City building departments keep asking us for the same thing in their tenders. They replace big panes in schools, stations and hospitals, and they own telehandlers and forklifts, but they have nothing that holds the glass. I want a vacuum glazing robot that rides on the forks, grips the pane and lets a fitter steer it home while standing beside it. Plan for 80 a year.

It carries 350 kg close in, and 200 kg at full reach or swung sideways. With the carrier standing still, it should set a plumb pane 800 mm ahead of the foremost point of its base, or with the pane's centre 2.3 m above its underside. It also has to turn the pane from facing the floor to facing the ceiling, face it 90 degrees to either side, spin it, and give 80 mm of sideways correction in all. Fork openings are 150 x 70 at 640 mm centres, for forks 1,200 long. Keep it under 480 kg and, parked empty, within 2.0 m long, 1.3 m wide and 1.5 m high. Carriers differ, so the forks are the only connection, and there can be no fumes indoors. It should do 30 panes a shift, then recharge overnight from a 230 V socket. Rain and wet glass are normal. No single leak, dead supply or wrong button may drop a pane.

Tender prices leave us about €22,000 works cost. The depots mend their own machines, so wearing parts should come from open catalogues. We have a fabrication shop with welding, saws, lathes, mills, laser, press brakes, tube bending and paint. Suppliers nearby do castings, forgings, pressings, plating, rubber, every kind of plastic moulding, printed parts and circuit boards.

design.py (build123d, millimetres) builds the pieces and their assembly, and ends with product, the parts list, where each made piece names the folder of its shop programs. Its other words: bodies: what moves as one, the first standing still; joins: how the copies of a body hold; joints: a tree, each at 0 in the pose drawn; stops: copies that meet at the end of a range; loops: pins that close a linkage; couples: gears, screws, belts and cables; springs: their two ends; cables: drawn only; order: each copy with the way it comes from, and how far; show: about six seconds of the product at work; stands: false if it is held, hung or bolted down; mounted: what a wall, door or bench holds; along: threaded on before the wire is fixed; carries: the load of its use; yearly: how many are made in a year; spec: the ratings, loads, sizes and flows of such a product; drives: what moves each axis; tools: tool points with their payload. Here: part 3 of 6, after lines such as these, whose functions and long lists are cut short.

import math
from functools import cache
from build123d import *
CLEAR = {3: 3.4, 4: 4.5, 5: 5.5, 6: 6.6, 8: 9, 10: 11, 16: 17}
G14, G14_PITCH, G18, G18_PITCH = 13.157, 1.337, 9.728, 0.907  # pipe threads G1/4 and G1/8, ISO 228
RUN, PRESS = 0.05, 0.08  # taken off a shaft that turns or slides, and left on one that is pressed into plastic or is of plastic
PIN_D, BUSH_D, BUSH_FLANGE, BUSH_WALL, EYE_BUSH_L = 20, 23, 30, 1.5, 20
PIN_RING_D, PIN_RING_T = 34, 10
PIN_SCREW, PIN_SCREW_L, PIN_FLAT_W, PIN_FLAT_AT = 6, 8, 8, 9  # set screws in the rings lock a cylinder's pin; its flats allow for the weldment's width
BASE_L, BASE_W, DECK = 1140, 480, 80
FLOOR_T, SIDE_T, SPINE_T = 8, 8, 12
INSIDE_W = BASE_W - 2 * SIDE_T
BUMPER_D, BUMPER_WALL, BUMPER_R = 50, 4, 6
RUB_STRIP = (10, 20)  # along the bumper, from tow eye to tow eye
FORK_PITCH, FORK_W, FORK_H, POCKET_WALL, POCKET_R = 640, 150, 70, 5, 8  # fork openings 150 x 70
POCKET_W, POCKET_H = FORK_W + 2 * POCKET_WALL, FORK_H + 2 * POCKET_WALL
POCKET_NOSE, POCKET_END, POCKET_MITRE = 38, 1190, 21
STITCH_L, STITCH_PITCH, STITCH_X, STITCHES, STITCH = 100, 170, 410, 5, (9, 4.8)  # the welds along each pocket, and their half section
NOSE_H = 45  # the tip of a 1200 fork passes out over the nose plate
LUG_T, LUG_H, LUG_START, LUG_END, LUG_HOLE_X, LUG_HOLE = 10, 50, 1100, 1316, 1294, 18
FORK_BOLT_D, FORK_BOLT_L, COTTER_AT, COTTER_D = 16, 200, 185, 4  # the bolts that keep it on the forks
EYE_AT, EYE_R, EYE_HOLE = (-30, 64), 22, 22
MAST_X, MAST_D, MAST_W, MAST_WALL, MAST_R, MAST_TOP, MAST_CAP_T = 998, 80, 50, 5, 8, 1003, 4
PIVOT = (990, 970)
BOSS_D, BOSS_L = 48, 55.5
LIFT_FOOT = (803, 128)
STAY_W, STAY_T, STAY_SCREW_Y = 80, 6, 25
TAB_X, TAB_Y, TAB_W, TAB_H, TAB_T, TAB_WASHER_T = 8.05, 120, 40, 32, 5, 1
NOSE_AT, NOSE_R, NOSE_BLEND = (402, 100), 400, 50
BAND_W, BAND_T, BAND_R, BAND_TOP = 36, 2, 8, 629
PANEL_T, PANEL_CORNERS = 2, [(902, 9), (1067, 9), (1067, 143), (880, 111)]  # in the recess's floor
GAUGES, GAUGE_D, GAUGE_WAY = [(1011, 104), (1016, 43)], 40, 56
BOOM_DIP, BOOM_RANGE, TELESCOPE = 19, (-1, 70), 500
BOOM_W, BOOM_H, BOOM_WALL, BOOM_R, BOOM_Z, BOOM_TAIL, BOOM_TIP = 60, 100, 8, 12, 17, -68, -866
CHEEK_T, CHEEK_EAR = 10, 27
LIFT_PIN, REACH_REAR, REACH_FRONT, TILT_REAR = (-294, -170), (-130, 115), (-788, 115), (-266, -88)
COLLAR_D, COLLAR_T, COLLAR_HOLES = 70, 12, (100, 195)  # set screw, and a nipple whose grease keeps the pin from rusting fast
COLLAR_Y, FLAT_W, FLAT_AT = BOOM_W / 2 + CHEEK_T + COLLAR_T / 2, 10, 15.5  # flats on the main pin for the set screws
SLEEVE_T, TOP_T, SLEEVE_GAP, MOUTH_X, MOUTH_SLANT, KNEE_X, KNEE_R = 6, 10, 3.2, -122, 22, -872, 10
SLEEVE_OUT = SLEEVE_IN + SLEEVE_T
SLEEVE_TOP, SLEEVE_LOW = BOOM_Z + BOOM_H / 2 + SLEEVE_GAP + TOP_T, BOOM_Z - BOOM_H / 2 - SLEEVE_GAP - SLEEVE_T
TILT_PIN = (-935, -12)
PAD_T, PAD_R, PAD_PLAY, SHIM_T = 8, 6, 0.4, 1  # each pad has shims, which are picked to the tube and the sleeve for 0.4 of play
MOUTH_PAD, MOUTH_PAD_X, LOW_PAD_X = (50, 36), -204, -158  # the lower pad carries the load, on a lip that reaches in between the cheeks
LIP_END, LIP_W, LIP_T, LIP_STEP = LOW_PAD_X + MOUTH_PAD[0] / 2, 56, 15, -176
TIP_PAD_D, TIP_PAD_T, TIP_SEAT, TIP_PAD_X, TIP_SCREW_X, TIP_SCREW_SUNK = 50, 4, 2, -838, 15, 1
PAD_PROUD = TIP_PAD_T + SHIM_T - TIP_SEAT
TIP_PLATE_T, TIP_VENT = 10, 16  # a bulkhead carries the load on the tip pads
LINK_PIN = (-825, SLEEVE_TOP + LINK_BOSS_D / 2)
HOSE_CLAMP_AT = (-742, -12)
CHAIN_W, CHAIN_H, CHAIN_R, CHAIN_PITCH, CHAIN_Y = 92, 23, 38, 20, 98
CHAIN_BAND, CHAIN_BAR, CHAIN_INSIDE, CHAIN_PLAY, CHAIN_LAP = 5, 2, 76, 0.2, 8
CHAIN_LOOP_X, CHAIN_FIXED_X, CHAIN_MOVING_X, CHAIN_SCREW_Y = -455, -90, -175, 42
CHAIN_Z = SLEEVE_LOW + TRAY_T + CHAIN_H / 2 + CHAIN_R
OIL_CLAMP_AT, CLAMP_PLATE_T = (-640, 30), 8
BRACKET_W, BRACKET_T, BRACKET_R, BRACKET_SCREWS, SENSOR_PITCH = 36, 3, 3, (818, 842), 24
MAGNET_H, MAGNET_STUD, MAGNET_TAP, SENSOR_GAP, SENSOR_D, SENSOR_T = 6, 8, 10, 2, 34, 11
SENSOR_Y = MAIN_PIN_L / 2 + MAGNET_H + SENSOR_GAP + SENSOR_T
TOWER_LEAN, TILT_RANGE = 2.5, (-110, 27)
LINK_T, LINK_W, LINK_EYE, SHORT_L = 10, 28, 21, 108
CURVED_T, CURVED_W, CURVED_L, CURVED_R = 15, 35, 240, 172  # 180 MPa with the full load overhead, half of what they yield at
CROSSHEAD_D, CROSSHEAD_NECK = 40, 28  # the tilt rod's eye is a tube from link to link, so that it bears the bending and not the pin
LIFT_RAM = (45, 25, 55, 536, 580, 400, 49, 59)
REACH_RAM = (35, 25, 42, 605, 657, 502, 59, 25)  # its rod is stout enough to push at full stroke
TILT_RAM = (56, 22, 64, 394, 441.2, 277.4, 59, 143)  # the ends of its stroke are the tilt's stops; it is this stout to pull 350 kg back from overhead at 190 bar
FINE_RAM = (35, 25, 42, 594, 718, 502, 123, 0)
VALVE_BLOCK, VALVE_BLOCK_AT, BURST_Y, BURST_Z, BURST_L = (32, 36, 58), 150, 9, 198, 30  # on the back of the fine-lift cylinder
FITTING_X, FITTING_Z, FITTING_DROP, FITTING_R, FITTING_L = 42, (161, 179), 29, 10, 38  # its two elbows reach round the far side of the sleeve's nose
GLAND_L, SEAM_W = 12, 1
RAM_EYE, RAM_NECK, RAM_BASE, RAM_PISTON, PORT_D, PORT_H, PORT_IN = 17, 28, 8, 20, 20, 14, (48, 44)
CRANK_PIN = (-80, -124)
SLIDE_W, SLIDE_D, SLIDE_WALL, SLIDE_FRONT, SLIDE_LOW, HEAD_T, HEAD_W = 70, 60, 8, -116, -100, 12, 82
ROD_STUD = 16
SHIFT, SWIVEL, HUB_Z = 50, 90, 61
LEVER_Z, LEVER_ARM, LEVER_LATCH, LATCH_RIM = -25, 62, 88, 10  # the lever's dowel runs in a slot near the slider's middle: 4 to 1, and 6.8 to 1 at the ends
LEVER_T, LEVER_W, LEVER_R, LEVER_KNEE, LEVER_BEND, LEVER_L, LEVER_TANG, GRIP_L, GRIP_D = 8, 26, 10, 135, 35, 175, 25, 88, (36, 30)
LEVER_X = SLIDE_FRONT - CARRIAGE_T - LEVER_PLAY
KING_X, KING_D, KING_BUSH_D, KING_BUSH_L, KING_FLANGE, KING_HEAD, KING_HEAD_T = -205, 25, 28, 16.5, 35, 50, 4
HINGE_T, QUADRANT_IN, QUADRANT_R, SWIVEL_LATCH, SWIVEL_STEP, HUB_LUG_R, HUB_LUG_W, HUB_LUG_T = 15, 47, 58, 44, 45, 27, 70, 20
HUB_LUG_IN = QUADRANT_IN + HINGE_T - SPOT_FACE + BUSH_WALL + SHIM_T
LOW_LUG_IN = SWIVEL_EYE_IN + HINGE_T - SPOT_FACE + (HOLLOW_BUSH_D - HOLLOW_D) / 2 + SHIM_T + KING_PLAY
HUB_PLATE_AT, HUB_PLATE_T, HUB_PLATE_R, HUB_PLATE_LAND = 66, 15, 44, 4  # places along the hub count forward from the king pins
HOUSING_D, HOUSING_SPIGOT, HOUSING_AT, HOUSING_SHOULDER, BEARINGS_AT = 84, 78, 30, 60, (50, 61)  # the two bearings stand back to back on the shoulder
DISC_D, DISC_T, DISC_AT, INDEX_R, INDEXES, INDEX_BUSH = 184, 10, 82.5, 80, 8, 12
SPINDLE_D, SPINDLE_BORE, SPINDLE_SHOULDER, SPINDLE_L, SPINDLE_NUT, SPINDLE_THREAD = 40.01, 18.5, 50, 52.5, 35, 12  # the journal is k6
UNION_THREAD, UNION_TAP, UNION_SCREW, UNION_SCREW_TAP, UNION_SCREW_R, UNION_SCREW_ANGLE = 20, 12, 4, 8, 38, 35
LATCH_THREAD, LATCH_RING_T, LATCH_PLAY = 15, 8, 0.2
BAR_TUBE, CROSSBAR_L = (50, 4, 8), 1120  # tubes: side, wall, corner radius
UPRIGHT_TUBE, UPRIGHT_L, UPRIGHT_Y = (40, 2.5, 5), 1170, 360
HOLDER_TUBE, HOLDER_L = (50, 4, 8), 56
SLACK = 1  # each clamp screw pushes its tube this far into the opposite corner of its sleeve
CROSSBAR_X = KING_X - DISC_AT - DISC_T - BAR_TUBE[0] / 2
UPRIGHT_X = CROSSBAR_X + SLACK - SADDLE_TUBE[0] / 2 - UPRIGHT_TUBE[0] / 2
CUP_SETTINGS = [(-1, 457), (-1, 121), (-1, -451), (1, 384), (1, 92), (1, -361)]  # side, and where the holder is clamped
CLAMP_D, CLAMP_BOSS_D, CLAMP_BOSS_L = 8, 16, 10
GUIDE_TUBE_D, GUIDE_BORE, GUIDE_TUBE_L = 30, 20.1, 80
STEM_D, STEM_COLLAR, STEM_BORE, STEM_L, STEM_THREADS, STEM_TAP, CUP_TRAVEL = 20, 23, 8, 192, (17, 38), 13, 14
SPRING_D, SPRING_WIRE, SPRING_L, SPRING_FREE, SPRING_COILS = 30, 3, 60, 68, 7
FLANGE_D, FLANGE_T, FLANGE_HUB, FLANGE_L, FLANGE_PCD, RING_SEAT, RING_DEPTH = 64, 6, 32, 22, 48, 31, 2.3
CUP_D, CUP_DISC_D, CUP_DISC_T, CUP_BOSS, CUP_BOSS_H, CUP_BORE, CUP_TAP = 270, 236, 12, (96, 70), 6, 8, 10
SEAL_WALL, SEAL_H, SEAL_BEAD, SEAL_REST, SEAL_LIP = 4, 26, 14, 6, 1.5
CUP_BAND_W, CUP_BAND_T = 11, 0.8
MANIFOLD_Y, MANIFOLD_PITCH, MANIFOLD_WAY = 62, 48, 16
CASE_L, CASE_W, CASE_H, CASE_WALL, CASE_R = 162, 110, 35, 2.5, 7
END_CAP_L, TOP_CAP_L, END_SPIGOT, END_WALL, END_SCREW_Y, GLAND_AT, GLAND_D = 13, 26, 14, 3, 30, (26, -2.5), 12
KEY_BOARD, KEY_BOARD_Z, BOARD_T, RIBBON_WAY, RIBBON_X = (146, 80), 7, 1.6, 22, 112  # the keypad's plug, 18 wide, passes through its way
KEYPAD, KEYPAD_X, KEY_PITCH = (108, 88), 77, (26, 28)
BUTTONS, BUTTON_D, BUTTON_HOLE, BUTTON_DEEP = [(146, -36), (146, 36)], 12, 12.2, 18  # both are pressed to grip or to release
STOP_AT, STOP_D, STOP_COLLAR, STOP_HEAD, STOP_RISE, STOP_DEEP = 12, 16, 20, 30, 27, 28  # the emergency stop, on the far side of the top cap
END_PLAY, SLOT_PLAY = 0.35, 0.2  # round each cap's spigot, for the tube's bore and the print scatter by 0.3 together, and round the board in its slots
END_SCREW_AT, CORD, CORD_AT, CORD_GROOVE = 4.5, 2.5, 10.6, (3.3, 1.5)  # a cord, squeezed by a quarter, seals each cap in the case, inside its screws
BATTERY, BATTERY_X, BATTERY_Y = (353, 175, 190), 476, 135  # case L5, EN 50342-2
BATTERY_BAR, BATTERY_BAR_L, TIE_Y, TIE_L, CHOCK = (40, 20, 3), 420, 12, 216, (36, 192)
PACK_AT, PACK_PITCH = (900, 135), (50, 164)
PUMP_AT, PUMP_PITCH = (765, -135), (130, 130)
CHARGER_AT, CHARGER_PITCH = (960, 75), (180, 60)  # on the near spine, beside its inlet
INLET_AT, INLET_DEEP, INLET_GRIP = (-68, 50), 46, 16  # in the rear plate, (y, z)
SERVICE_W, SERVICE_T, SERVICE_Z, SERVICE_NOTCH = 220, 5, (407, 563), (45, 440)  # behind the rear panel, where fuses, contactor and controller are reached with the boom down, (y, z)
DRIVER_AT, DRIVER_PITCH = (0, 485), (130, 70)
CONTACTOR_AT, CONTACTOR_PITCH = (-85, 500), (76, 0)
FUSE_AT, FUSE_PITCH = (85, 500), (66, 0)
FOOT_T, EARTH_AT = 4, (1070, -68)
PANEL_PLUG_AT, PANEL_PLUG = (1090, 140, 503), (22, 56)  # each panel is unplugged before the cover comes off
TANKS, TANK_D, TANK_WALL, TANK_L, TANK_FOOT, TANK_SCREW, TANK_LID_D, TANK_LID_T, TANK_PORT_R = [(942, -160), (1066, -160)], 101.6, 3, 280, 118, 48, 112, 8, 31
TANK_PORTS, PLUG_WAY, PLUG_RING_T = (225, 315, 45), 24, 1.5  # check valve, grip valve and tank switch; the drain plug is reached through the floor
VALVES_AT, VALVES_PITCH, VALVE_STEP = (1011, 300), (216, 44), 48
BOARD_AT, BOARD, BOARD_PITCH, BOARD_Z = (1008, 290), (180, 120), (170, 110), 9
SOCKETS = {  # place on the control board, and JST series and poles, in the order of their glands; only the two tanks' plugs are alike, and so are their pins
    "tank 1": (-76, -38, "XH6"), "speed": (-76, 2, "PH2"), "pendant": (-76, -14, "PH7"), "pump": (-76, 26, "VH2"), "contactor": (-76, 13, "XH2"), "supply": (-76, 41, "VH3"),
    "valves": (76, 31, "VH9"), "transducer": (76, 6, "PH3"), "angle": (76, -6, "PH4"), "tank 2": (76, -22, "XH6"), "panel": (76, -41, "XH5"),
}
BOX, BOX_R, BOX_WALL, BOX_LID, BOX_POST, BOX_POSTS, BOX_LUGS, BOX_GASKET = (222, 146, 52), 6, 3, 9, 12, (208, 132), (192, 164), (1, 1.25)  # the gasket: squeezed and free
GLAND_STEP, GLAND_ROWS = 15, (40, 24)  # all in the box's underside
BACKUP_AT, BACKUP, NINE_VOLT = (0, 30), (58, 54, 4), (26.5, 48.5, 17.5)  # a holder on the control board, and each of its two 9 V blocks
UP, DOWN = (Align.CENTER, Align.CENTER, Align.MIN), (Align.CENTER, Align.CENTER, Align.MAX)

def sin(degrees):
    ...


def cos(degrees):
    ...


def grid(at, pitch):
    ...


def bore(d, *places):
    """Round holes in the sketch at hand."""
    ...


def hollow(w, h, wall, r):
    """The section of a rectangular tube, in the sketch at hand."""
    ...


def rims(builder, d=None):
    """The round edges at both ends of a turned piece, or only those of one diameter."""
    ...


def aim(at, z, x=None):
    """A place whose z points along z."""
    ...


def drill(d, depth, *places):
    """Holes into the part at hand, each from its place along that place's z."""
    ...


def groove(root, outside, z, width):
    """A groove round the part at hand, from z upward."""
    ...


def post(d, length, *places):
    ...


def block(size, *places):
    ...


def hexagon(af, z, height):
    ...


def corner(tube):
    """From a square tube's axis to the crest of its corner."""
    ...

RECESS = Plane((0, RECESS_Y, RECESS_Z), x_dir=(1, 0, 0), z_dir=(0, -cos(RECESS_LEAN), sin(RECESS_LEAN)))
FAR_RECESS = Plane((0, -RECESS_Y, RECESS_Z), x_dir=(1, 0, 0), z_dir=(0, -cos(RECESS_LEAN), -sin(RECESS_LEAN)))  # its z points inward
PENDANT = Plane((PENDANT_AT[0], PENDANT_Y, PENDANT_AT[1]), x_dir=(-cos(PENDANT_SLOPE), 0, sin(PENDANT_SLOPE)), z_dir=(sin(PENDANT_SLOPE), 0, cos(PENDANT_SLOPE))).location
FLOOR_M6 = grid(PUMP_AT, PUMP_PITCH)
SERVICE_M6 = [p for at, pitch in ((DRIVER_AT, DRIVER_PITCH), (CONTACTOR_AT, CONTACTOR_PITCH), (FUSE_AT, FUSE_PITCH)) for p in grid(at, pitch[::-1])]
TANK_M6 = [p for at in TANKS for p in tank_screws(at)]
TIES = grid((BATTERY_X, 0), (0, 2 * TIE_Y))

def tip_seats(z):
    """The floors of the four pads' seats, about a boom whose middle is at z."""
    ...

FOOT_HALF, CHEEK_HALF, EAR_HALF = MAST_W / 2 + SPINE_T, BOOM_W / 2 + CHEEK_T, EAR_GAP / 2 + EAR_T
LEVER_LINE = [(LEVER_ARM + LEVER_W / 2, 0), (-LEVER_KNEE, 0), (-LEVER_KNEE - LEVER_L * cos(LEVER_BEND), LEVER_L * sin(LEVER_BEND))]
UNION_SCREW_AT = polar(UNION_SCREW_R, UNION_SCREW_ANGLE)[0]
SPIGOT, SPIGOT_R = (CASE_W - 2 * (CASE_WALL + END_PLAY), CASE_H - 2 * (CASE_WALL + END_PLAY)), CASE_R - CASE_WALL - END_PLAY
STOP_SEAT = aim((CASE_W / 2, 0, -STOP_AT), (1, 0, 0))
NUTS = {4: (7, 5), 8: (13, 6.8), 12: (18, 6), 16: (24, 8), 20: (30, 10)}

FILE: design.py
def make_sleeve(outside, inside, length, align=UP):
    with BuildPart() as sleeve:
        Cylinder(outside / 2, length, align=align)
        Cylinder(inside / 2, length, align=align, mode=Mode.SUBTRACT)
    return sleeve.part


def make_nut(d):
    with BuildPart() as nut:
        hexagon(NUTS[d][0], 0, NUTS[d][1])
        drill(d, NUTS[d][1], (0, 0, 0))
    return nut.part


SPINDLE_NUT_H = 11


def make_spindle_nut():
    with BuildPart() as nut:
        Cylinder(25, SPINDLE_NUT_H, align=UP)
        drill(SPINDLE_NUT, SPINDLE_NUT_H, (0, 0, 0))
        with PolarLocations(25, 4):
            Box(4, 5, SPINDLE_NUT_H, align=UP, mode=Mode.SUBTRACT)
    return nut.part


def make_flanged_bush(inside, outside, length, flange):
    wall = (outside - inside) / 2
    with BuildPart() as bush:
        post(outside, length, (0, 0, wall - length))
        chamfer(rims(bush)[0], 0.4)
        post(flange, wall, (0, 0, 0))
        drill(inside, length, (0, 0, wall - length))
    return bush.part


def make_grease_nipple():
    with BuildPart() as nipple:
        Cylinder(4, 5.5, align=DOWN)
        hexagon(9, 0, 3)
        post(8.5, 8, (0, 0, 3))
        fillet(rims(nipple)[-1], 2)
    return nipple.part


def make_o_ring():
    with BuildPart() as ring:
        Torus(14, 1.5)
    return ring.part


KNOB_STUD, LEVER_STUD = 40, 25


def make_star_knob():
    with BuildPart() as knob:
        with BuildSketch(Plane.XY.offset(13)) as star:
            Circle(25)
            with PolarLocations(28, 7):
                Circle(7.5, mode=Mode.SUBTRACT)
            fillet(star.vertices(), 3)
        extrude(amount=13)
        fillet(knob.faces().sort_by(Axis.Z)[-1].edges(), 2)
        post(14, 13, (0, 0, 0))
        drill(CLAMP_D, 15, (0, 0, 0))
    return knob.part


def make_knob_stud():
    with BuildPart() as stud:
        post(CLAMP_D, KNOB_STUD + 15, (0, 0, -KNOB_STUD))
        chamfer(rims(stud)[0], 0.75)
    return stud.part


def make_clamping_lever():
    with BuildPart() as lever:
        for x, z, w, h in [(0, 22, 14, 11), (28, 27, 12, 9), (60, 36, 14, 10), (92, 42, 16, 9)]:
            with BuildSketch(Plane.YZ.offset(x)), Locations((0, z)):
                Ellipse(w / 2, h / 2)
        loft()
        with Locations((0, 0, 6)):
            Cone(11, 10, 25, align=UP)
        post(13, 6, (0, 0, 0))
        Cylinder(CLAMP_D / 2, LEVER_STUD, align=DOWN)
        chamfer(lever.edges().sort_by(Axis.Z)[0], 0.75)
    return lever.part


def make_latch_body(d, pin, length):
    with BuildPart() as body:
        Cylinder(d / 2, length, align=DOWN)
        chamfer(rims(body)[0], 0.9)
        hexagon(d + 3, 0, 8)
        Cylinder(pin / 2 + 0.03, 3 * length, mode=Mode.SUBTRACT)
    return body.part


def make_latch_pin(d, length, travel, knob_d):
    """Turned by a quarter when it is pulled, the knob stays out."""
    neck, top = 0.31 * knob_d, 8.3 + 0.94 * knob_d
    with BuildPart() as pin:
        post(d, length + travel + 9, (0, 0, -length - travel))
        chamfer(rims(pin)[0], 0.6)
        with BuildSketch(Plane.XZ) as knob:
            Polygon((0, 8.3), (neck, 8.3), (neck, top - 19.3), (knob_d / 2, top - 12.3), (knob_d / 2, top - 4.3), (knob_d / 2 - 9.5, top), (0, top), align=None)
            fillet(knob.vertices().filter_by(lambda v: v.X > 1 and v.Y > 10), 4)
        revolve(axis=Axis.Z)
    return pin.part


def make_lever_grip():
    """It is pushed over the tang as far as z = 0."""
    with BuildPart() as grip:
        for z, less in ((12 - GRIP_L, 1), (12 - GRIP_L / 2, 0), (12, 1)):
            with BuildSketch(Plane.XY.offset(z)):
                Ellipse(GRIP_D[0] / 2 - 2 * less, GRIP_D[1] / 2 - 4.5 * less)
        loft()
        fillet(grip.faces().sort_by(Axis.Z)[-1].edges(), 5)
        Box(LEVER_TANG - 0.08, LEVER_T - 0.08, GRIP_L, align=DOWN, mode=Mode.SUBTRACT)
    return grip.part


def make_tube_plug(tube):
    side, wall, r = tube
    with BuildPart() as plug:
        with BuildSketch():
            RectangleRounded(side, side, r)
        extrude(amount=5)
        fillet(plug.faces().sort_by(Axis.Z)[-1].edges(), 2)
        with BuildSketch():
            RectangleRounded(side - 2 * wall + 0.08, side - 2 * wall + 0.08, r - wall)
            Rectangle(side - 2 * wall - 5, side - 2 * wall - 5, mode=Mode.SUBTRACT)
        extrude(amount=-13)
    return plug.part


# ---- Bought: hydraulics


def ram_ports(ram, way):
    """The faces of a cylinder's two ports, base first."""
    out = ram[2] / 2 + PORT_H
    return [aim((way[0] * out, way[1] * out, z), (*way, 0), (0, 0, -1)) for z in (PORT_IN[0], ram[3] - PORT_IN[1])]


def eye_bore(ram):
    """The eyes of the two cylinders that swing are bushed."""
    return BUSH_D if ram in (LIFT_RAM, TILT_RAM) else PIN_D


BLOCK_X = FINE_RAM[2] / 2 + VALVE_BLOCK[0] - 4
FINE_PORTS = [aim((FITTING_X, VALVE_BLOCK[1] / 2, z), (0, 1, 0)) for z in FITTING_Z]
BURST_PORTS = [aim((BLOCK_X, way * BURST_Y, BURST_Z), (1, 0, 0)) for way in (-1, 1)]


def make_barrel(ram, way=None):
    """From the rear pin along z. Without a way for its ports, a pipe leads to a valve block on its back."""
    inside, rod, tube, end, closed, stroke, eye, _ = ram
    with BuildPart() as barrel:
        post(tube, end - RAM_NECK, (0, 0, RAM_NECK))
        chamfer(rims(barrel), 2)
        groove(tube - 2 * SEAM_W, tube, end - GLAND_L, SEAM_W)  # the gland's seam
        Cylinder(RAM_EYE, eye, rotation=(90, 0, 0))
        block((PIN_D + 6, min(eye, tube - 12) - 1, RAM_NECK), (0, 0, 0))
        if way:
            post(PORT_D, tube / 2, *[port * Pos(0, 0, -tube / 2) for port in ram_ports(ram, way)])
        else:
            top = end - PORT_IN[1]
            block(VALVE_BLOCK, (BLOCK_X - VALVE_BLOCK[0] / 2, 0, VALVE_BLOCK_AT))
            block((22, 26, 14), (tube / 2 + 5, 0, top))
            post(10, top - VALVE_BLOCK_AT, (tube / 2 + 9, 0, VALVE_BLOCK_AT))
            drill(G18, 10, *[port * Pos(0, 0, -10) for port in FINE_PORTS + BURST_PORTS])
        drill(inside, RAM_PISTON + stroke, (0, 0, RAM_NECK + RAM_BASE))
        drill(rod, end, (0, 0, RAM_NECK + RAM_BASE))
        Cylinder(eye_bore(ram) / 2, eye + 1, rotation=(90, 0, 0), mode=Mode.SUBTRACT)
        if way:
            drill(G14, PORT_H, *[port * Pos(0, 0, -PORT_H) for port in ram_ports(ram, way)])
    return barrel.part


def make_ram_rod(ram):
    """From the rod's pin, or from the shoulder of its stud, back along -z."""
    inside, rod, _, _, closed, _, _, eye = ram
    length = closed - RAM_NECK - RAM_BASE
    neck = CROSSHEAD_NECK if ram is TILT_RAM else 0
    with BuildPart() as piston:
        post(rod - RUN, length - neck, (0, 0, -length))
        post(inside - 2 * RUN, RAM_PISTON, (0, 0, -length))
        if not eye:
            post(ROD_STUD, HEAD_T + 11, (0, 0, 0))
        elif not neck:
            Cylinder(RAM_EYE, eye, rotation=(90, 0, 0))
            Cylinder(eye_bore(ram) / 2, eye + 1, rotation=(90, 0, 0), mode=Mode.SUBTRACT)
    return piston.part


def make_tilt_crosshead():
    with BuildPart() as head:
        Cylinder(CROSSHEAD_D / 2, TILT_RAM[7], rotation=(90, 0, 0))
        Cylinder(15, CROSSHEAD_NECK, align=DOWN)
        Cylinder(BUSH_D / 2, TILT_RAM[7] + 1, rotation=(90, 0, 0), mode=Mode.SUBTRACT)
    return head.part


OIL_TAIL, OIL_TAIL_Z = 40, 16


def make_oil_elbow():
    with BuildPart() as elbow:
        Cylinder(G14 / 2, 10, align=DOWN)
        hexagon(17, 0, 6)
        block((15, 15, 18), (0, 0, 6))
        post(14, OIL_TAIL, aim((0, 0, OIL_TAIL_Z), (1, 0, 0)))
        post(18, 12, aim((12, 0, OIL_TAIL_Z), (1, 0, 0)))
    return elbow.part


def make_oil_fitting():
    with BuildPart() as fitting:
        with BuildLine(Plane.XZ):
            FilletPolyline((0, 0), (0, FITTING_DROP), (FITTING_L, FITTING_DROP), radius=FITTING_R)
        with BuildSketch():
            Circle(4)
        sweep()
        Cylinder(G18 / 2, 8, align=DOWN)
        hexagon(12, 0, 8)
        post(13, FITTING_L - FITTING_R - 2, aim((FITTING_R + 2, 0, FITTING_DROP), (1, 0, 0)))
    return fitting.part


def make_burst_valve():
    with BuildPart() as valve:
        Cylinder(G18 / 2, 8, align=DOWN)
        hexagon(14, 0, 8)
        post(13, BURST_L, (0, 0, 0))
    return valve.part


def foot_plate(pitch, d, margin=10):
    """The mounting plate of a bought unit, in the part at hand."""
    block((pitch[0] + 2 * margin, pitch[1] + 2 * margin + (0 if pitch[1] else 12), FOOT_T), (0, 0, 0))
    drill(CLEAR[d], FOOT_T, *grid((0, 0), pitch))


PACK_AXIS, PACK_PORTS, PACK_STUDS = 75, [(0, -y, 140) for y in (20, 44)], [(-165, y, 144) for y in (-16, 16)]


def make_power_pack():
    with BuildPart() as pack:
        foot_plate(PACK_PITCH, 8)
        block((70, 124, 140), (0, 0, 0))
        post(114, 170, aim((-35, 0, PACK_AXIS), (-1, 0, 0)))  # motor
        post(130, 188, aim((35, 0, PACK_AXIS), (1, 0, 0)))  # oil tank
        post(36, 45, (200, 44, 105))  # filler and breather
        post(8, 24, *[(x, y, z - 24) for x, y, z in PACK_STUDS])
    return pack.part


VALVE_X, MANIFOLD_T, MANIFOLD_H = [(k - 1.5) * VALVE_STEP for k in range(4)], 50, 64

def make_valve_bank():
    with BuildPart() as bank:
        block((VALVES_PITCH[0] + 20, MANIFOLD_H, MANIFOLD_T), (0, 0, 0))
        drill(CLEAR[8], MANIFOLD_T, *grid((0, 0), VALVES_PITCH))
        block((45, 70, 88), *[(x, 0, MANIFOLD_T) for x in VALVE_X])  # counterbalance valves, and the solenoid valves on them
        post(42, 180, *[aim((x, -90, MANIFOLD_T + 64), (0, 1, 0)) for x in VALVE_X])  # coils
        post(22, 50, aim((VALVE_X[0], MANIFOLD_H / 2, MANIFOLD_T / 2), (0, 1, 0)))  # pressure transducer
    return bank.part


HOSE_D, HOSE_PITCH, HOSE_CLAMP = 12, 20, (30, 38, 29)
OIL_HOSE = 10  # thermoplastic hose DN5, SAE 100R8, which bends to R35


def make_hose_clamp(d):
    with BuildPart() as clamp:
        block(HOSE_CLAMP, (0, 0, 0))
        drill(d, HOSE_CLAMP[0], *[aim((-HOSE_CLAMP[0] / 2, way * HOSE_PITCH / 2, HOSE_CLAMP[2] / 2), (1, 0, 0)) for way in (-1, 1)])
        drill(CLEAR[6], HOSE_CLAMP[2], (0, 0, 0))
    return clamp.part


def make_hose_tie():
    with BuildPart() as tie:
        with BuildSketch():
            SlotCenterToCenter(HOSE_D, HOSE_D + 1.6)
            SlotCenterToCenter(HOSE_D, HOSE_D, mode=Mode.SUBTRACT)
        extrude(amount=6, both=True)
    return tie.part


def make_chain_run(end):
    """A straight run of the energy chain, from the bend to its end bracket; its outer face lies on z = 0."""
    length = end - CHAIN_LOOP_X
    joints = [(length - k * CHAIN_PITCH, 0) for k in range(1, length // CHAIN_PITCH)]
    with BuildPart() as run:
        block((length, CHAIN_W, CHAIN_H), (length / 2, 0, 0))
        with Locations((0, 0, CHAIN_BAR)):
            Box(2 * length, CHAIN_INSIDE, CHAIN_H, align=UP, mode=Mode.SUBTRACT)
            Box(2 * (length - CHAIN_PITCH), CHAIN_W - 2 * CHAIN_BAND, CHAIN_H, align=UP, mode=Mode.SUBTRACT)
        with Locations(*joints[1:]):  # the gaps between its cross bars, and between its links
            Box(CHAIN_PITCH / 2, CHAIN_INSIDE, CHAIN_BAR, align=UP, mode=Mode.SUBTRACT)
            with Locations((0, 0, CHAIN_H)):
                Box(2, CHAIN_W, CHAIN_H / 3, align=DOWN, mode=Mode.SUBTRACT)
        drill(4, 10, *grid((length - CHAIN_PITCH / 2, 0), (0, 2 * CHAIN_SCREW_Y)))
    return run.part


def make_chain_bend():
    outer, inner, leg = CHAIN_R + CHAIN_H / 2 - CHAIN_BAR - CHAIN_PLAY, CHAIN_R - CHAIN_H / 2, TELESCOPE / 2 + CHAIN_LAP
    with BuildPart() as bend:
        for wall, wide, mode in ((0, CHAIN_W - 2 * (CHAIN_BAND + CHAIN_PLAY), Mode.ADD), (CHAIN_BAR, CHAIN_INSIDE, Mode.SUBTRACT)):
            with BuildSketch(Plane.XZ):
                with Locations((leg, 0)):
                    SlotCenterToCenter(2 * leg, 2 * (outer - wall))
                    SlotCenterToCenter(2 * leg, 2 * (inner + wall), mode=Mode.SUBTRACT)
                    Rectangle(2 * leg, 2 * leg, align=(Align.MIN, Align.CENTER), mode=Mode.SUBTRACT)
                with Locations((CHAIN_LAP, 0)):
                    Rectangle(leg, leg, align=(Align.MIN, Align.MAX), mode=Mode.SUBTRACT)
            extrude(amount=wide / 2, both=True, mode=mode)
        with Locations(*[(x, 0, CHAIN_R) for x in range(CHAIN_PITCH // 2, TELESCOPE // 2, CHAIN_PITCH)], *[Rot(0, -a, 0) * Pos(0, 0, CHAIN_R) for a in range(15, 180, 30)]):
            Box(CHAIN_PITCH / 2, CHAIN_INSIDE, CHAIN_H + 2, mode=Mode.SUBTRACT)
    return bend.part


# ---- Bought: vacuum

BARB_D, BARB_L, BARB_Z, AIR_WAY = 8, 18, 8.4, 6
GRIP_RAIL, GRIP_TOP, GRIP_BARB_X, GRIP_PORTS = 88, 32, 80, (32, 58)
PUMP_INLET, PUMP_PLUG = (35, 20, 150), (-70, 0, 50)


def make_vacuum_pump():
    with BuildPart() as pump:
        foot_plate(PUMP_PITCH, 6)
        block((60, 90, 115), (25, 0, 0))
        post(72, 70, aim((0, 0, 50), (-1, 0, 0)))  # motor
        post(46, 26, (35, 20, 110))  # filter
        post(BARB_D, BARB_L, (*PUMP_INLET[:2], PUMP_INLET[2] - BARB_L))
    return pump.part


def port_stub(high):
    """A G1/4 stub under a hexagon, in the part at hand."""
    Cylinder(G14 / 2, 8, align=DOWN)
    hexagon(17, 0, high)


def make_hose_barb(high):
    """With a tall body, it holds a check valve."""
    with BuildPart() as barb:
        port_stub(high)
        post(BARB_D, BARB_L + 4, (0, 0, high))
        drill(AIR_WAY, high + BARB_L + 12, (0, 0, -8))
    return barb.part


def make_vacuum_switch():
    with BuildPart() as switch:
        port_stub(10)
        post(26, 45, (0, 0, 10))
    return switch.part


def make_grip_valve():
    """Its outlet runs along x, past the ports for switch and gauge, to the barb for the cups."""
    with BuildPart() as valve:
        port_stub(8)
        block((GRIP_RAIL + 13, 26, GRIP_TOP - 8), ((GRIP_RAIL - 13) / 2, 0, 8))
        post(30, 38, (0, 0, GRIP_TOP))
        post(BARB_D, BARB_L, (GRIP_BARB_X, 0, GRIP_TOP))
        drill(G14, 10, *[(x, 0, GRIP_TOP - 10) for x in GRIP_PORTS])
    return valve.part


def make_hose_elbow():
    with BuildPart() as elbow:
        block((14, 14, 15.4), (0, 0, 0))
        chamfer(elbow.edges().filter_by(Axis.Z), 1.4)
        Cylinder(G14 / 2, 11, align=DOWN)
        post(BARB_D, BARB_L + 7, aim((0, 0, BARB_Z), (1, 0, 0)))
        drill(AIR_WAY, BARB_Z + 14, (0, 0, -11))
        drill(AIR_WAY - 1, BARB_L + 7, aim((0, 0, BARB_Z), (1, 0, 0)))
    return elbow.part


MANIFOLD_HIGH, MANIFOLD_BARBS = 20, [((0, -10, 20), 1), ((0, 10, 20), 1), ((-35, 0, 0), -1)]


def make_vacuum_manifold():
    with BuildPart() as manifold:
        block((60, MANIFOLD_PITCH + 14, MANIFOLD_HIGH), (-14, 0, 0))
        post(BARB_D, BARB_L, *[aim(at, (0, 0, way)) for at, way in MANIFOLD_BARBS])
        drill(CLEAR[4], MANIFOLD_HIGH, *grid((0, 0), (0, MANIFOLD_PITCH)))
    return manifold.part


def make_quick_coupler():
    with BuildPart() as coupler:
        Cylinder(10, 26)
        chamfer(rims(coupler), 2)
        Cylinder(7.5, 56)
        Cylinder(HOSE_D / 2, 56, mode=Mode.SUBTRACT)
    return coupler.part


def make_ear_clamp():
    with BuildPart() as clamp:
        with BuildSketch():
            Circle(HOSE_D / 2 + 0.6)
            with Locations((0, HOSE_D / 2 + 1.5)):
                RectangleRounded(5, 3.5, 1)
            bore(HOSE_D, (0, 0))
        extrude(amount=3, both=True)
    return clamp.part


UNION_D, UNION_L, UNION_BARB, UNION_PITCH = 32, 36, 11.5, 14
UNION_AT = DISC_AT - SPINDLE_L - SPINDLE_THREAD
UNION_PORTS = [aim((-UNION_D / 2, 0, UNION_AT + way * UNION_PITCH / 2), (-1, 0, 0)) for way in (-1, 1)]  # they point down the king pins' axis
UNION_ARM = (UNION_SCREW_AT[0], -UNION_SCREW_AT[1], 7.2)


def make_union_rotor():
    with BuildPart() as rotor:
        Cylinder(UNION_THREAD / 2, 10, align=DOWN)
        hexagon(24, 0, 4)
        post(20 - RUN, UNION_L - 6, (0, 0, 4))
        post(26, 4, (0, 0, UNION_L - 6))
    return rotor.part


def make_union_stator():
    with BuildPart() as stator:
        post(UNION_D, UNION_L - 4.2, (0, 0, 4.2))
        with BuildSketch(Plane.XY.offset(4.2)):
            SlotCenterPoint((UNION_ARM[0] / 2, UNION_ARM[1] / 2), (0, 0), 9)
        extrude(amount=3)
        post(BARB_D, UNION_BARB + 2, *[port * Pos(0, 0, -2) for port in UNION_PORTS])
        foot = (*UNION_ARM[:2], UNION_AT - HOUSING_AT)
        post(7, UNION_ARM[2] - foot[2], foot)
        drill(CLEAR[UNION_SCREW], UNION_ARM[2] - foot[2], foot)
        drill(20, UNION_L - 2, (0, 0, 0))
        drill(26.2, 4.2, (0, 0, UNION_L - 6.1))
    return stator.part


def make_cup_band():
    inside = CUP_DISC_D + 2 * SEAL_WALL - 0.8  # drawn tight into the rubber
    with BuildPart() as band:
        Cylinder(inside / 2 + CUP_BAND_T, CUP_BAND_W, align=DOWN)
        with Locations((inside / 2 + 4, 0, -CUP_BAND_W / 2)):
            Cylinder(4.5, 22, rotation=(90, 0, 0))
        Cylinder(inside / 2, CUP_BAND_W, align=DOWN, mode=Mode.SUBTRACT)
    return band.part


# ---- Bought: electrics

POSTS = [(x, 60, BATTERY[2]) for x in (-150, 150)]  # plus, minus
CHARGER_BODY, DRIVER_BODY, CONTACTOR_BODY, FUSE_BODY = (160, 80, 60), (110, 90, 50), (56, 40, 50), (50, 30, 24)
DRIVER_STUDS, CONTACTOR_STUDS, FUSE_STUDS = [(x, -25, 66) for x in (40, 0, -40)], [(x, 0, 66) for x in (14, -14)], [(x, 0, 40) for x in (-16, 16, 0)]


def make_battery():
    with BuildPart() as battery:
        block(BATTERY, (0, 0, 0))
        with Locations(*POSTS):
            Box(56, 58, 20, align=DOWN, mode=Mode.SUBTRACT)
            Cylinder(9, 20, align=DOWN)
    return battery.part


def make_footed_unit(pitch, size, studs):
    with BuildPart() as unit:
        foot_plate(pitch, 6)
        block(size, (0, 0, 0))
        for x, y, z in studs:
            post(8, z - size[2], (x, y, size[2]))
    return unit.part


def make_instrument(d, bezel, high, deep, well=0):
    """A round panel unit: the panel's face is z = 0, and a ring nut holds it from behind."""
    with BuildPart() as case:
        Cylinder(bezel / 2, high, align=UP)
        fillet(rims(case)[-1], min(high / 2, 2))
        Cylinder(d / 2, deep, align=DOWN)
        if well:
            drill(d - 3, well, (0, 0, high - well))
    return case.part


def make_charging_inlet():
    """Its terminals lie in a closed housing, which ends in a cord grip."""
    with BuildPart() as inlet:
        add(make_instrument(GAUGE_D, 48, 12, 16))
        Cylinder(GAUGE_D / 2 - 2, INLET_DEEP, align=DOWN)
        hexagon(19, -INLET_DEEP - INLET_GRIP, INLET_GRIP)
    return inlet.part


def make_panel_plug():
    with BuildPart() as plug:
        Cylinder(PANEL_PLUG[0] / 2 - 2, PANEL_PLUG[1])
        chamfer(rims(plug), 3)
        Cylinder(PANEL_PLUG[0] / 2, 14)
        Cylinder(3, PANEL_PLUG[1], mode=Mode.SUBTRACT)
    return plug.part


def make_angle_sensor():
    with BuildPart() as sensor:
        Cylinder(SENSOR_D / 2, SENSOR_T, align=DOWN)
        drill(4, 8, *[(x, y, -8) for x, y in grid((0, 0), (0, SENSOR_PITCH))])
    return sensor.part


def make_sensor_magnet():
    with BuildPart() as magnet:
        hexagon(13, 0, MAGNET_H)
        Cylinder(3, MAGNET_STUD, align=DOWN)
    return magnet.part


BOX_GLANDS = {name: aim(((k - (len(SOCKETS) - 1) / 2) * GLAND_STEP, -BOX[1] / 2, GLAND_ROWS[k % 2]), (0, -1, 0)) for k, name in enumerate(SOCKETS)}
BOX_RIM, LID_SCREWS = BOX[2] - BOX_GASKET[0], grid((0, 0), BOX_POSTS)


def make_control_box():
    """The lid stops on the corner posts, which stand above the rim by the gasket's squeezed height."""
    with BuildPart() as box:
        with BuildSketch():
            hollow(*BOX[:2], BOX_WALL, BOX_R)
            with Locations(*LID_SCREWS):
                Circle(BOX_POST / 2)
        extrude(amount=BOX_RIM)
        with BuildSketch():
            RectangleRounded(*BOX[:2], BOX_R)
            with Locations(*grid((0, 0), (BOX_LUGS[0], 0))):
                SlotCenterToCenter(BOX_LUGS[1], 16, rotation=90)
            bore(CLEAR[5], *grid((0, 0), BOX_LUGS))
        extrude(amount=BOX_WALL)
        post(BOX_POST - 5, BOX[2], *LID_SCREWS)
        drill(4, 12, *[(x, y, BOX[2] - 12) for x, y in LID_SCREWS])
        post(8, BOARD_Z, *grid((0, 0), BOARD_PITCH))
        drill(3, 6, *[(x, y, BOARD_Z - 6) for x, y in grid((0, 0), BOARD_PITCH)])
        drill(GLAND_D + 0.3, BOX_WALL, *[place * Pos(0, 0, -BOX_WALL) for place in BOX_GLANDS.values()])
    return box.part


def make_backup_battery():
    with BuildPart() as backup:
        block(BACKUP, (0, 0, 0))
        block(NINE_VOLT, *[(way * 14, 0, 2) for way in (-1, 1)])
    return backup.part


def make_box_gasket():
    with BuildPart() as gasket:
        with BuildSketch():
            hollow(*BOX[:2], BOX_WALL, BOX_R)
        extrude(amount=BOX_GASKET[1] / 2, both=True)
    return gasket.part


def make_box_lid():
    with BuildPart() as lid:
        with BuildSketch():
            RectangleRounded(*BOX[:2], BOX_R)
        extrude(amount=BOX_LID)
        with BuildSketch():
            RectangleRounded(BOX[0] - 2 * BOX_WALL, BOX[1] - 2 * BOX_WALL, BOX_R - BOX_WALL)
            bore(BOX_POST, *LID_SCREWS)
        extrude(amount=BOX_LID - BOX_WALL, mode=Mode.SUBTRACT)
        drill(CLEAR[4], BOX_LID, *LID_SCREWS)
    return lid.part


def make_gauge_dial():
    with BuildPart() as dial:
        Cylinder(GAUGE_D / 2 - 1.5, 1, align=UP)
        drill(2, 1, (0, 0, 0))
        with Locations((0, 0, 1)), PolarLocations(15.5, 11, -45, 297):
            Box(3.5, 0.8, 0.5, mode=Mode.SUBTRACT)
    return dial.part


def make_gauge_pointer():
    with BuildPart() as pointer:
        with BuildSketch():
            Circle(2.5)
            Polygon((-6, -1.2), (15, 0), (-6, 1.2), align=None)
        extrude(amount=0.8)
        Cylinder(1, 1, align=DOWN)
    return pointer.part


def make_main_key():
    with BuildPart() as key:
        post(10, 10, (0, 0, 0))
        post(7, 44, aim((4, 0, 7), (-1, 0, 0)))
    return key.part


def make_keypad():
    with BuildPart() as keypad:
        with BuildSketch():
            RectangleRounded(*KEYPAD, 4)
        extrude(amount=1)
        with Locations((0, 0, 1)), GridLocations(*KEY_PITCH, 4, 3):
            Cylinder(7, 0.6, align=UP)
    return keypad.part


def make_stop_head():
    with BuildPart() as head:
        post(STOP_HEAD, 12, (0, 0, STOP_RISE - 12))
        fillet(rims(head)[-1], 4)
        post(STOP_D - 3, STOP_RISE - 5, (0, 0, 1))
    return head.part


def make_cap_seal():
    inward = (CORD_GROOVE[1] - END_PLAY) / 2
    with BuildPart() as seal:
        with BuildSketch(mode=Mode.PRIVATE) as line:
            RectangleRounded(SPIGOT[0] - 2 * inward, SPIGOT[1] - 2 * inward, SPIGOT_R - inward)
        with BuildSketch(Plane.YZ), Locations((SPIGOT[1] / 2 - inward, 0)):
            Circle(CORD / 2)
        sweep(path=line.wire())
    return seal.part


def make_gland():
    with BuildPart() as gland:
        Cylinder(6, 8, align=DOWN)
        hexagon(15, 0, 14)
        post(14, 8, (0, 0, 14))
        drill(6, 30, (0, 0, -8))
    return gland.part


# ---- Where the copies sit: each body with its frame, and its pieces' places in that frame

SIDES = (-1, 1)  # near, far
HERE, FLIP = Pos(0, 0, 0), Rot(180, 0, 0)


def stand(y, at=(0, 0)):
    """A plate's place, upright, from y toward the near side."""
    return Plane.XZ.offset(-y).location * Pos(*at)


def pair(y, t, at=(0, 0)):
    """Two upright plates with their inner faces y from the middle."""
    return [stand(-y, at), stand(y + t, at)]


def outward(y, *spots):
    return [aim((x, side * y, z), (0, side, 0)) for side in SIDES for x, z in spots]


def across(*spots):
    return [stand(0, at) for at in spots]


def on(places, *offsets):
    return [place * (at if isinstance(at, Location) else Pos(*at)) for place in places for at in offsets]


def lifted(spots, z):
    return [(x, y, z) for x, y in spots]


def xz(frame, at):
    p = (frame * Pos(at[0], 0, at[1])).position
    return p.X, p.Z


def pointing(a, b):
    """A cylinder's place, from pin a toward pin b."""
    x, z = b[0] - a[0], b[1] - a[1]
    return aim((a[0], 0, a[1]), (x, 0, z), (z, 0, -x))


def bearing(a, b):
    return math.degrees(math.atan2(b[1] - a[1], b[0] - a[0]))


BOOM = Pos(PIVOT[0], 0, PIVOT[1]) * Rot(0, -BOOM_DIP, 0)
TOWER_ON_BOOM = Pos(TILT_PIN[0], 0, TILT_PIN[1]) * Rot(0, BOOM_DIP + TOWER_LEAN, 0)
TOWER = BOOM * TOWER_ON_BOOM
CRANK = xz(TOWER_ON_BOOM, CRANK_PIN)
LINK_SPAN = math.dist(LINK_PIN, CRANK)
KNEE_BEARING = bearing(LINK_PIN, CRANK) + math.degrees(math.acos((CURVED_L**2 + LINK_SPAN**2 - SHORT_L**2) / (2 * CURVED_L * LINK_SPAN)))
KNEE_PIN = (LINK_PIN[0] + CURVED_L * cos(KNEE_BEARING), LINK_PIN[1] + CURVED_L * sin(KNEE_BEARING))  # shared by both links and the tilt rod
LIFT_AT, LIFT_OUT = pointing(LIFT_FOOT, xz(BOOM, LIFT_PIN)), math.dist(LIFT_FOOT, xz(BOOM, LIFT_PIN))
TILT_AT, TILT_OUT = pointing(TILT_REAR, KNEE_PIN), math.dist(TILT_REAR, KNEE_PIN)
REACH_AT, FINE_AT = pointing(REACH_REAR, REACH_FRONT), Pos(CRANK_PIN[0], 0, CRANK_PIN[1])
FRONT, FAR = (-1, 0), (0, 1)
LIFT_PORTS, REACH_PORTS, TILT_PORTS = ram_ports(LIFT_RAM, FRONT), ram_ports(REACH_RAM, FAR), ram_ports(TILT_RAM, FAR)
LIFT_PORTS[0] *= Rot(0, 0, 180)  # the tails of these three elbows are turned clear
REACH_PORTS[0] *= Rot(0, 0, 40)
TILT_PORTS[1] *= Rot(0, 0, 50)

POCKETS = [Pos(0, -FORK_PITCH / 2, POCKET_H / 2), Pos(0, FORK_PITCH / 2, POCKET_H / 2) * FLIP]
BATTERIES = [Pos(BATTERY_X, -BATTERY_Y, FLOOR_T), Pos(BATTERY_X, BATTERY_Y, FLOOR_T) * Rot(0, 0, 180)]
BAR_AT = FLOOR_T + BATTERY[2]
PACK, PUMP, CHARGER = Pos(*PACK_AT, FLOOR_T), Pos(*PUMP_AT, FLOOR_T), stand(-FOOT_HALF, CHARGER_AT)
SERVICE, INLET = Plane.YZ.offset(MAST_X + MAST_D / 2).location, Plane.YZ.offset(BASE_L).location * Pos(*INLET_AT)
DRIVER, CONTACTOR, FUSE = on(on([SERVICE], *lifted((DRIVER_AT, CONTACTOR_AT, FUSE_AT), SERVICE_T)), Rot(0, 0, 90))
PANEL_PLUGS = [aim((PANEL_PLUG_AT[0], side * PANEL_PLUG_AT[1], PANEL_PLUG_AT[2]), (1, 0, 0)) for side in SIDES]
SENSOR = outward(SENSOR_Y, PIVOT)[1]
VALVES, WALL = outward(FOOT_HALF, VALVES_AT)[1], stand(-FOOT_HALF, BOARD_AT)
TANK_FEET = [Pos(*at, FLOOR_T) for at in TANKS]
LIDS = on(TANK_FEET, (0, 0, FLOOR_T + TANK_L + TANK_LID_T))
CHECK_VALVES, GRIP_VALVES, TANK_SWITCHES = (on(LIDS, Rot(0, 0, a) * Pos(TANK_PORT_R, 0, 0) * Rot(0, 0, 180)) for a in TANK_PORTS)
GAUGE_BARBS = on(GRIP_VALVES, (GRIP_PORTS[1], 0, GRIP_TOP))
GAUGE_COUPLERS = on(GAUGE_BARBS, (0, 0, 60))
FORK_BOLTS = [aim((LUG_HOLE_X, side * ((FORK_PITCH + POCKET_W) / 2 + LUG_T), (POCKET_H - LUG_HOLE + FORK_BOLT_D) / 2), (0, side, 0), (0, 0, 1)) for side in SIDES]
NOSE = aim((POCKET_NOSE, 0, 0), (-cos(POCKET_MITRE), -sin(POCKET_MITRE), 0), (sin(POCKET_MITRE), -cos(POCKET_MITRE), 0))
NEAR_PANEL, FAR_PANEL = RECESS.offset(PANEL_T).location, FAR_RECESS.offset(-PANEL_T).location


def near_panel(*spots):
    return on([NEAR_PANEL], *spots)


def far_panel(*spots):
    return on(on([FAR_PANEL], *spots), FLIP)


CASE = PENDANT * Pos(0, 0, CASE_H / 2)
CASE_FOOT, CASE_TOP = CASE * aim((END_CAP_L, 0, 0), (1, 0, 0), (0, 1, 0)), CASE * aim((END_CAP_L + CASE_L, 0, 0), (-1, 0, 0), (0, -1, 0))
GLAND = CASE_FOOT * Pos(*GLAND_AT, -END_CAP_L) * FLIP
STOP, PUSH_BUTTONS = CASE_TOP * STOP_SEAT, on([PENDANT], *lifted(BUTTONS, CASE_H))
COLLARS = [stand(-BOOM_W / 2 - CHEEK_T), outward(BOOM_W / 2 + CHEEK_T, (0, 0))[1] * Rot(0, 0, -sum(COLLAR_HOLES))]


def collar_holes(angle, r):
    return [aim((r * cos(angle), side * COLLAR_Y, r * sin(angle)), (cos(angle), 0, sin(angle)), (0, 1, 0)) for side in SIDES]


LOCKED_PINS = {  # half the fork's width, the pin's place, and where its set screws stand
    "foot": (FOOT_HALF, LIFT_FOOT, 90), "lift": (CHEEK_HALF, LIFT_PIN, 180), "reach rear": (CHEEK_HALF, REACH_REAR, 90), "reach front": (EAR_HALF, REACH_FRONT, 90), "tilt": (CHEEK_HALF, TILT_REAR, 270),
}


def locked_pins(*names):
    return [stand(0, at) * Rot(0, 0, angle) for _, at, angle in map(LOCKED_PINS.get, names)]


def pin_locks(*names):
    rings = [aim((x, side * half, z), (0, side, 0), (cos(angle), 0, sin(angle))) for half, (x, z), angle in map(LOCKED_PINS.get, names) for side in SIDES]
    return {"Pin ring": rings, "Pin screw": on(rings, aim((PIN_FLAT_AT + PIN_SCREW_L, 0, PIN_RING_T / 2), (1, 0, 0)))}


def eye_bushes(width, z=0):
    return outward(width / 2 - EYE_BUSH_L, (0, z))


TIP_SEATS, TIP_PLATE_AT = tip_seats(BOOM_Z), (TIP_PAD_X - TIP_PLATE_T / 2, 0, BOOM_Z - PAD_PLAY / 2)
KEEPER_AT, TOP_SHIMS = Pos(MOUTH_PAD_X, 0, SLEEVE_TOP), TOP_T + PAD_PROUD - PAD_T
PAD_STOP_AT = Plane.YZ.offset(LIP_END).location * Pos(0, SLEEVE_LOW - LIP_T)
TIE_AT = aim((-886, -65, 10), (-1, -0.2, 0.4))  # round the two vacuum hoses
CLAMP_AT, OIL_CLAMP = stand(-SLEEVE_OUT, HOSE_CLAMP_AT), outward(SLEEVE_OUT + CLAMP_PLATE_T, OIL_CLAMP_AT)[1]
CHAIN_AT, CHAIN_OUT = Pos(CHAIN_LOOP_X, CHAIN_Y, CHAIN_Z), CHAIN_R + CHAIN_H / 2
LEVER = aim((LEVER_X, 0, LEVER_Z), (-1, 0, 0))
TANG = aim((LEVER_LINE[2][0], 0, LEVER_LINE[2][1]), (-cos(LEVER_BEND), 0, sin(LEVER_BEND)), (0, 1, 0))
KINGS = [Pos(KING_X, 0, HUB_Z), Pos(KING_X, 0, HUB_Z) * FLIP]
KING_PIN, HOLLOW_PIN = KINGS[0] * Pos(0, 0, HUB_LUG_IN + HUB_LUG_T), KINGS[1] * Pos(0, 0, LOW_LUG_IN + HINGE_T)
HUB = aim((KING_X, 0, HUB_Z), (-1, 0, 0))
HOUSING = HUB * Pos(0, 0, HOUSING_AT)
BEARINGS = [HUB * Pos(0, 0, BEARINGS_AT[0]) * FLIP, HUB * Pos(0, 0, BEARINGS_AT[1])]
UNION = HUB * Pos(0, 0, UNION_AT) * FLIP
LATCHES = {"shift": LEVER * Pos(-LEVER_LATCH, 0, LEVER_T + LATCH_RING_T), "rotation": HUB * Pos(-INDEX_R, 0, HUB_PLATE_AT) * FLIP}
SWIVEL_LATCH_AT = KINGS[0] * Pos(-SWIVEL_LATCH, 0, HUB_LUG_IN + HUB_LUG_T)
SADDLES = [aim((CROSSBAR_X + SLACK, side * UPRIGHT_Y, HUB_Z + SLACK), (0, -1, 0)) for side in SIDES]
UPRIGHTS = [Pos(UPRIGHT_X, side * UPRIGHT_Y, HUB_Z) for side in SIDES]
HOLDERS = [Pos(UPRIGHT_X - SLACK, side * (UPRIGHT_Y + SLACK), HUB_Z + z) * Rot(0, 0, 135 - 45 * side) for side, z in CUP_SETTINGS]
ELBOW_WAYS = (-1, -1, 1, -1, -1, -1)  # down or up
COUPLERS = [aim((-325, -238, 148), (0.4, 1, 0)), aim((-259, 250, 214), (-0.2, -0.7, -0.7))]  # in the hoses of the two top cups
STEM_Y = UPRIGHT_Y + SLACK - HOLDER_TUBE[0] / 2 - GUIDE_TUBE_D / 2
GUIDES = [aim((UPRIGHT_X - SLACK - GUIDE_TUBE_L / 2, side * STEM_Y, HUB_Z + z), (1, 0, 0), (0, 0, way)) for (side, z), way in zip(CUP_SETTINGS, ELBOW_WAYS)]
FLANGE_AT, STEM_AT = -SPRING_L - FLANGE_L, -SPRING_L - STEM_THREADS[0]  # along a stem, from its guide's front face
DISC_BACK = FLANGE_AT - CUP_BOSS_H
ELBOW = Pos(0, 0, STEM_AT + STEM_L)
MANIFOLDS = [Pos(CROSSBAR_X, side * MANIFOLD_Y, HUB_Z + BAR_TUBE[0] / 2) for side in SIDES]


def cornered(r):
    """On the diagonal of a clamp sleeve."""
    return aim((r * cos(45), r * sin(45), 0), (1, 1, 0), (0, 0, 1))


def clamp_seat(tube, stud):
    return cornered(corner(tube) - SLACK * math.sqrt(2) + stud)


LAYOUT = {
    "base": (HERE, {
        "Floor": [HERE],
        "Base side": pair(INSIDE_W / 2, SIDE_T),
        "Rear plate": [Plane.YZ.offset(BASE_L - SIDE_T).location],
        "Spine": pair(MAST_W / 2, SPINE_T),
        "Bumper": [stand(INSIDE_W / 2, (BUMPER_D / 2, DECK / 2))],
        "Rubbing strip": [Pos(-RUB_STRIP[0] / 2, 0, EYE_AT[1])],
        "Tow eye": pair(BASE_W / 2 - LUG_T, LUG_T),
        "Fork pocket": POCKETS,
        "Stitch weld": [Pos(STITCH_X + k * STITCH_PITCH, side * BASE_W / 2, POCKET_H) * Rot(0, 0, 90 - 90 * side) for side in SIDES for k in range(STITCHES)],
        "Pocket nose": [pocket * NOSE * Pos(0, side * (POCKET_H - POCKET_WALL - NOSE_H) / 2) for pocket, side in zip(POCKETS, SIDES)],
        "Outer lug": pair((FORK_PITCH + POCKET_W) / 2, LUG_T, (0, POCKET_H / 2)),
        "Inner lug": pair(BASE_W / 2 - LUG_T, LUG_T, (0, POCKET_H / 2)),
        "Fork bolt": FORK_BOLTS,
        "Spring cotter": on(FORK_BOLTS, aim((0, 0, -COTTER_AT), (1, 0, 0), (0, 1, 0))),
        "Mast": [Pos(MAST_X, 0, 0)],
        "Mast cap": [Pos(MAST_X, 0, MAST_TOP)],
        "Mast boss": [stand(BOSS_L / 2, PIVOT)],

        "Mast bush": outward(BOSS_L / 2, PIVOT),
        "Mast stay": [Pos(0, 0, BAND_TOP - STAY_T)],
        "Service plate": [SERVICE],
        "Sensor bracket": [Pos(PIVOT[0], 0, 0)],
        "Bracket screw": [aim((PIVOT[0], MAST_W / 2 + BRACKET_T, z), (0, 1, 0)) for z in BRACKET_SCREWS],
        "Angle sensor": [SENSOR],
        "Sensor screw": on([SENSOR], *lifted(grid((0, 0), (0, SENSOR_PITCH)), BRACKET_T)),
        "Cover tab": on([Plane.YZ.offset(TAB_X).location], (-TAB_Y, DECK), (TAB_Y, DECK)),
        "Tab washer": [aim((TAB_X, y, NOSE_AT[1]), (-1, 0, 0)) for y in (-TAB_Y, TAB_Y)],
        "Battery chock": on(BATTERIES, *[Rot(0, 0, a) * Pos(-BATTERY[0] / 2 - 0.5, 0, 0) for a in (0, 180)]),
        "Battery": BATTERIES,
        "Battery bar": [aim((BATTERY_X, 0, BAR_AT), (0, -1, 0))],
        "Tie rod": on([HERE], *lifted(TIES, TIE_L)),
        "Tie spacer": on([HERE], *lifted(TIES, FLOOR_T)),
        "Tie nut": on([HERE], *lifted(TIES, BAR_AT + BATTERY_BAR[2])),
        "Power pack": [PACK],
        "Pack screw": on([PACK], *lifted(grid((0, 0), PACK_PITCH), FOOT_T)),
        "Valve bank": [VALVES],
        "Valve screw": on([VALVES], *lifted(grid((0, 0), VALVES_PITCH), MANIFOLD_T)),
        "Vacuum pump": [PUMP],
        "Charger": [CHARGER],
        "Motor controller": [DRIVER],
        "Contactor": [CONTACTOR],
        "Main fuse": [FUSE],
        "Floor screw": on([HERE], *lifted(FLOOR_M6, FLOOR_T + FOOT_T)),
        "Charger screw": on([CHARGER], *lifted(grid((0, 0), CHARGER_PITCH), FOOT_T)),
        "Service screw": on([SERVICE], *lifted(SERVICE_M6, SERVICE_T + FOOT_T)),
        "Earth screw": [Pos(*EARTH_AT, FLOOR_T)],
        "Tank foot": TANK_FEET,
        "Tank shell": on(TANK_FEET, (0, 0, FLOOR_T)),
        "Tank lid": on(LIDS, (0, 0, -TANK_LID_T)),
        "Tank screw": on([HERE], *lifted(TANK_M6, 2 * FLOOR_T)),
        "Plug ring": on(TANK_FEET, FLIP),
        "Drain plug": on(TANK_FEET, FLIP * Pos(0, 0, PLUG_RING_T)),
        "Check valve": CHECK_VALVES,
        "Grip valve": GRIP_VALVES,
        "Vacuum switch": on(GRIP_VALVES, (GRIP_PORTS[0], 0, GRIP_TOP)),
        "Tank switch": TANK_SWITCHES,
        "Gauge barb": GAUGE_BARBS,
        "Gauge coupler": GAUGE_COUPLERS,
        "Control box": [WALL],
        "Box screw": on([WALL], *lifted(grid((0, 0), BOX_LUGS), BOX_WALL)),
        "Control board": [WALL * Pos(0, 0, BOARD_Z)],
        "Board screw": on([WALL], *lifted(grid((0, 0), BOARD_PITCH), BOARD_Z + BOARD_T)),
        "Back-up battery": [WALL * Pos(*BACKUP_AT, BOARD_Z + BOARD_T)],
        "Box gland": on([WALL], *BOX_GLANDS.values()),
        "Box gland nut": on(on([WALL], *BOX_GLANDS.values()), Pos(0, 0, -BOX_WALL) * FLIP),
        "Box gasket": [WALL * Pos(0, 0, BOX_RIM + BOX_GASKET[0] / 2)],
        "Box lid": [WALL * Pos(0, 0, BOX[2])],
        "Lid screw": on([WALL], *lifted(LID_SCREWS, BOX[2] + BOX_LID)),
        "Charging inlet": [INLET],
        "Inlet nut": [INLET * Pos(0, 0, -SIDE_T) * FLIP],
        "Panel plug": PANEL_PLUGS,
        "Foot pin": locked_pins("foot"),
        **pin_locks("foot"),
        "Cover": [HERE],
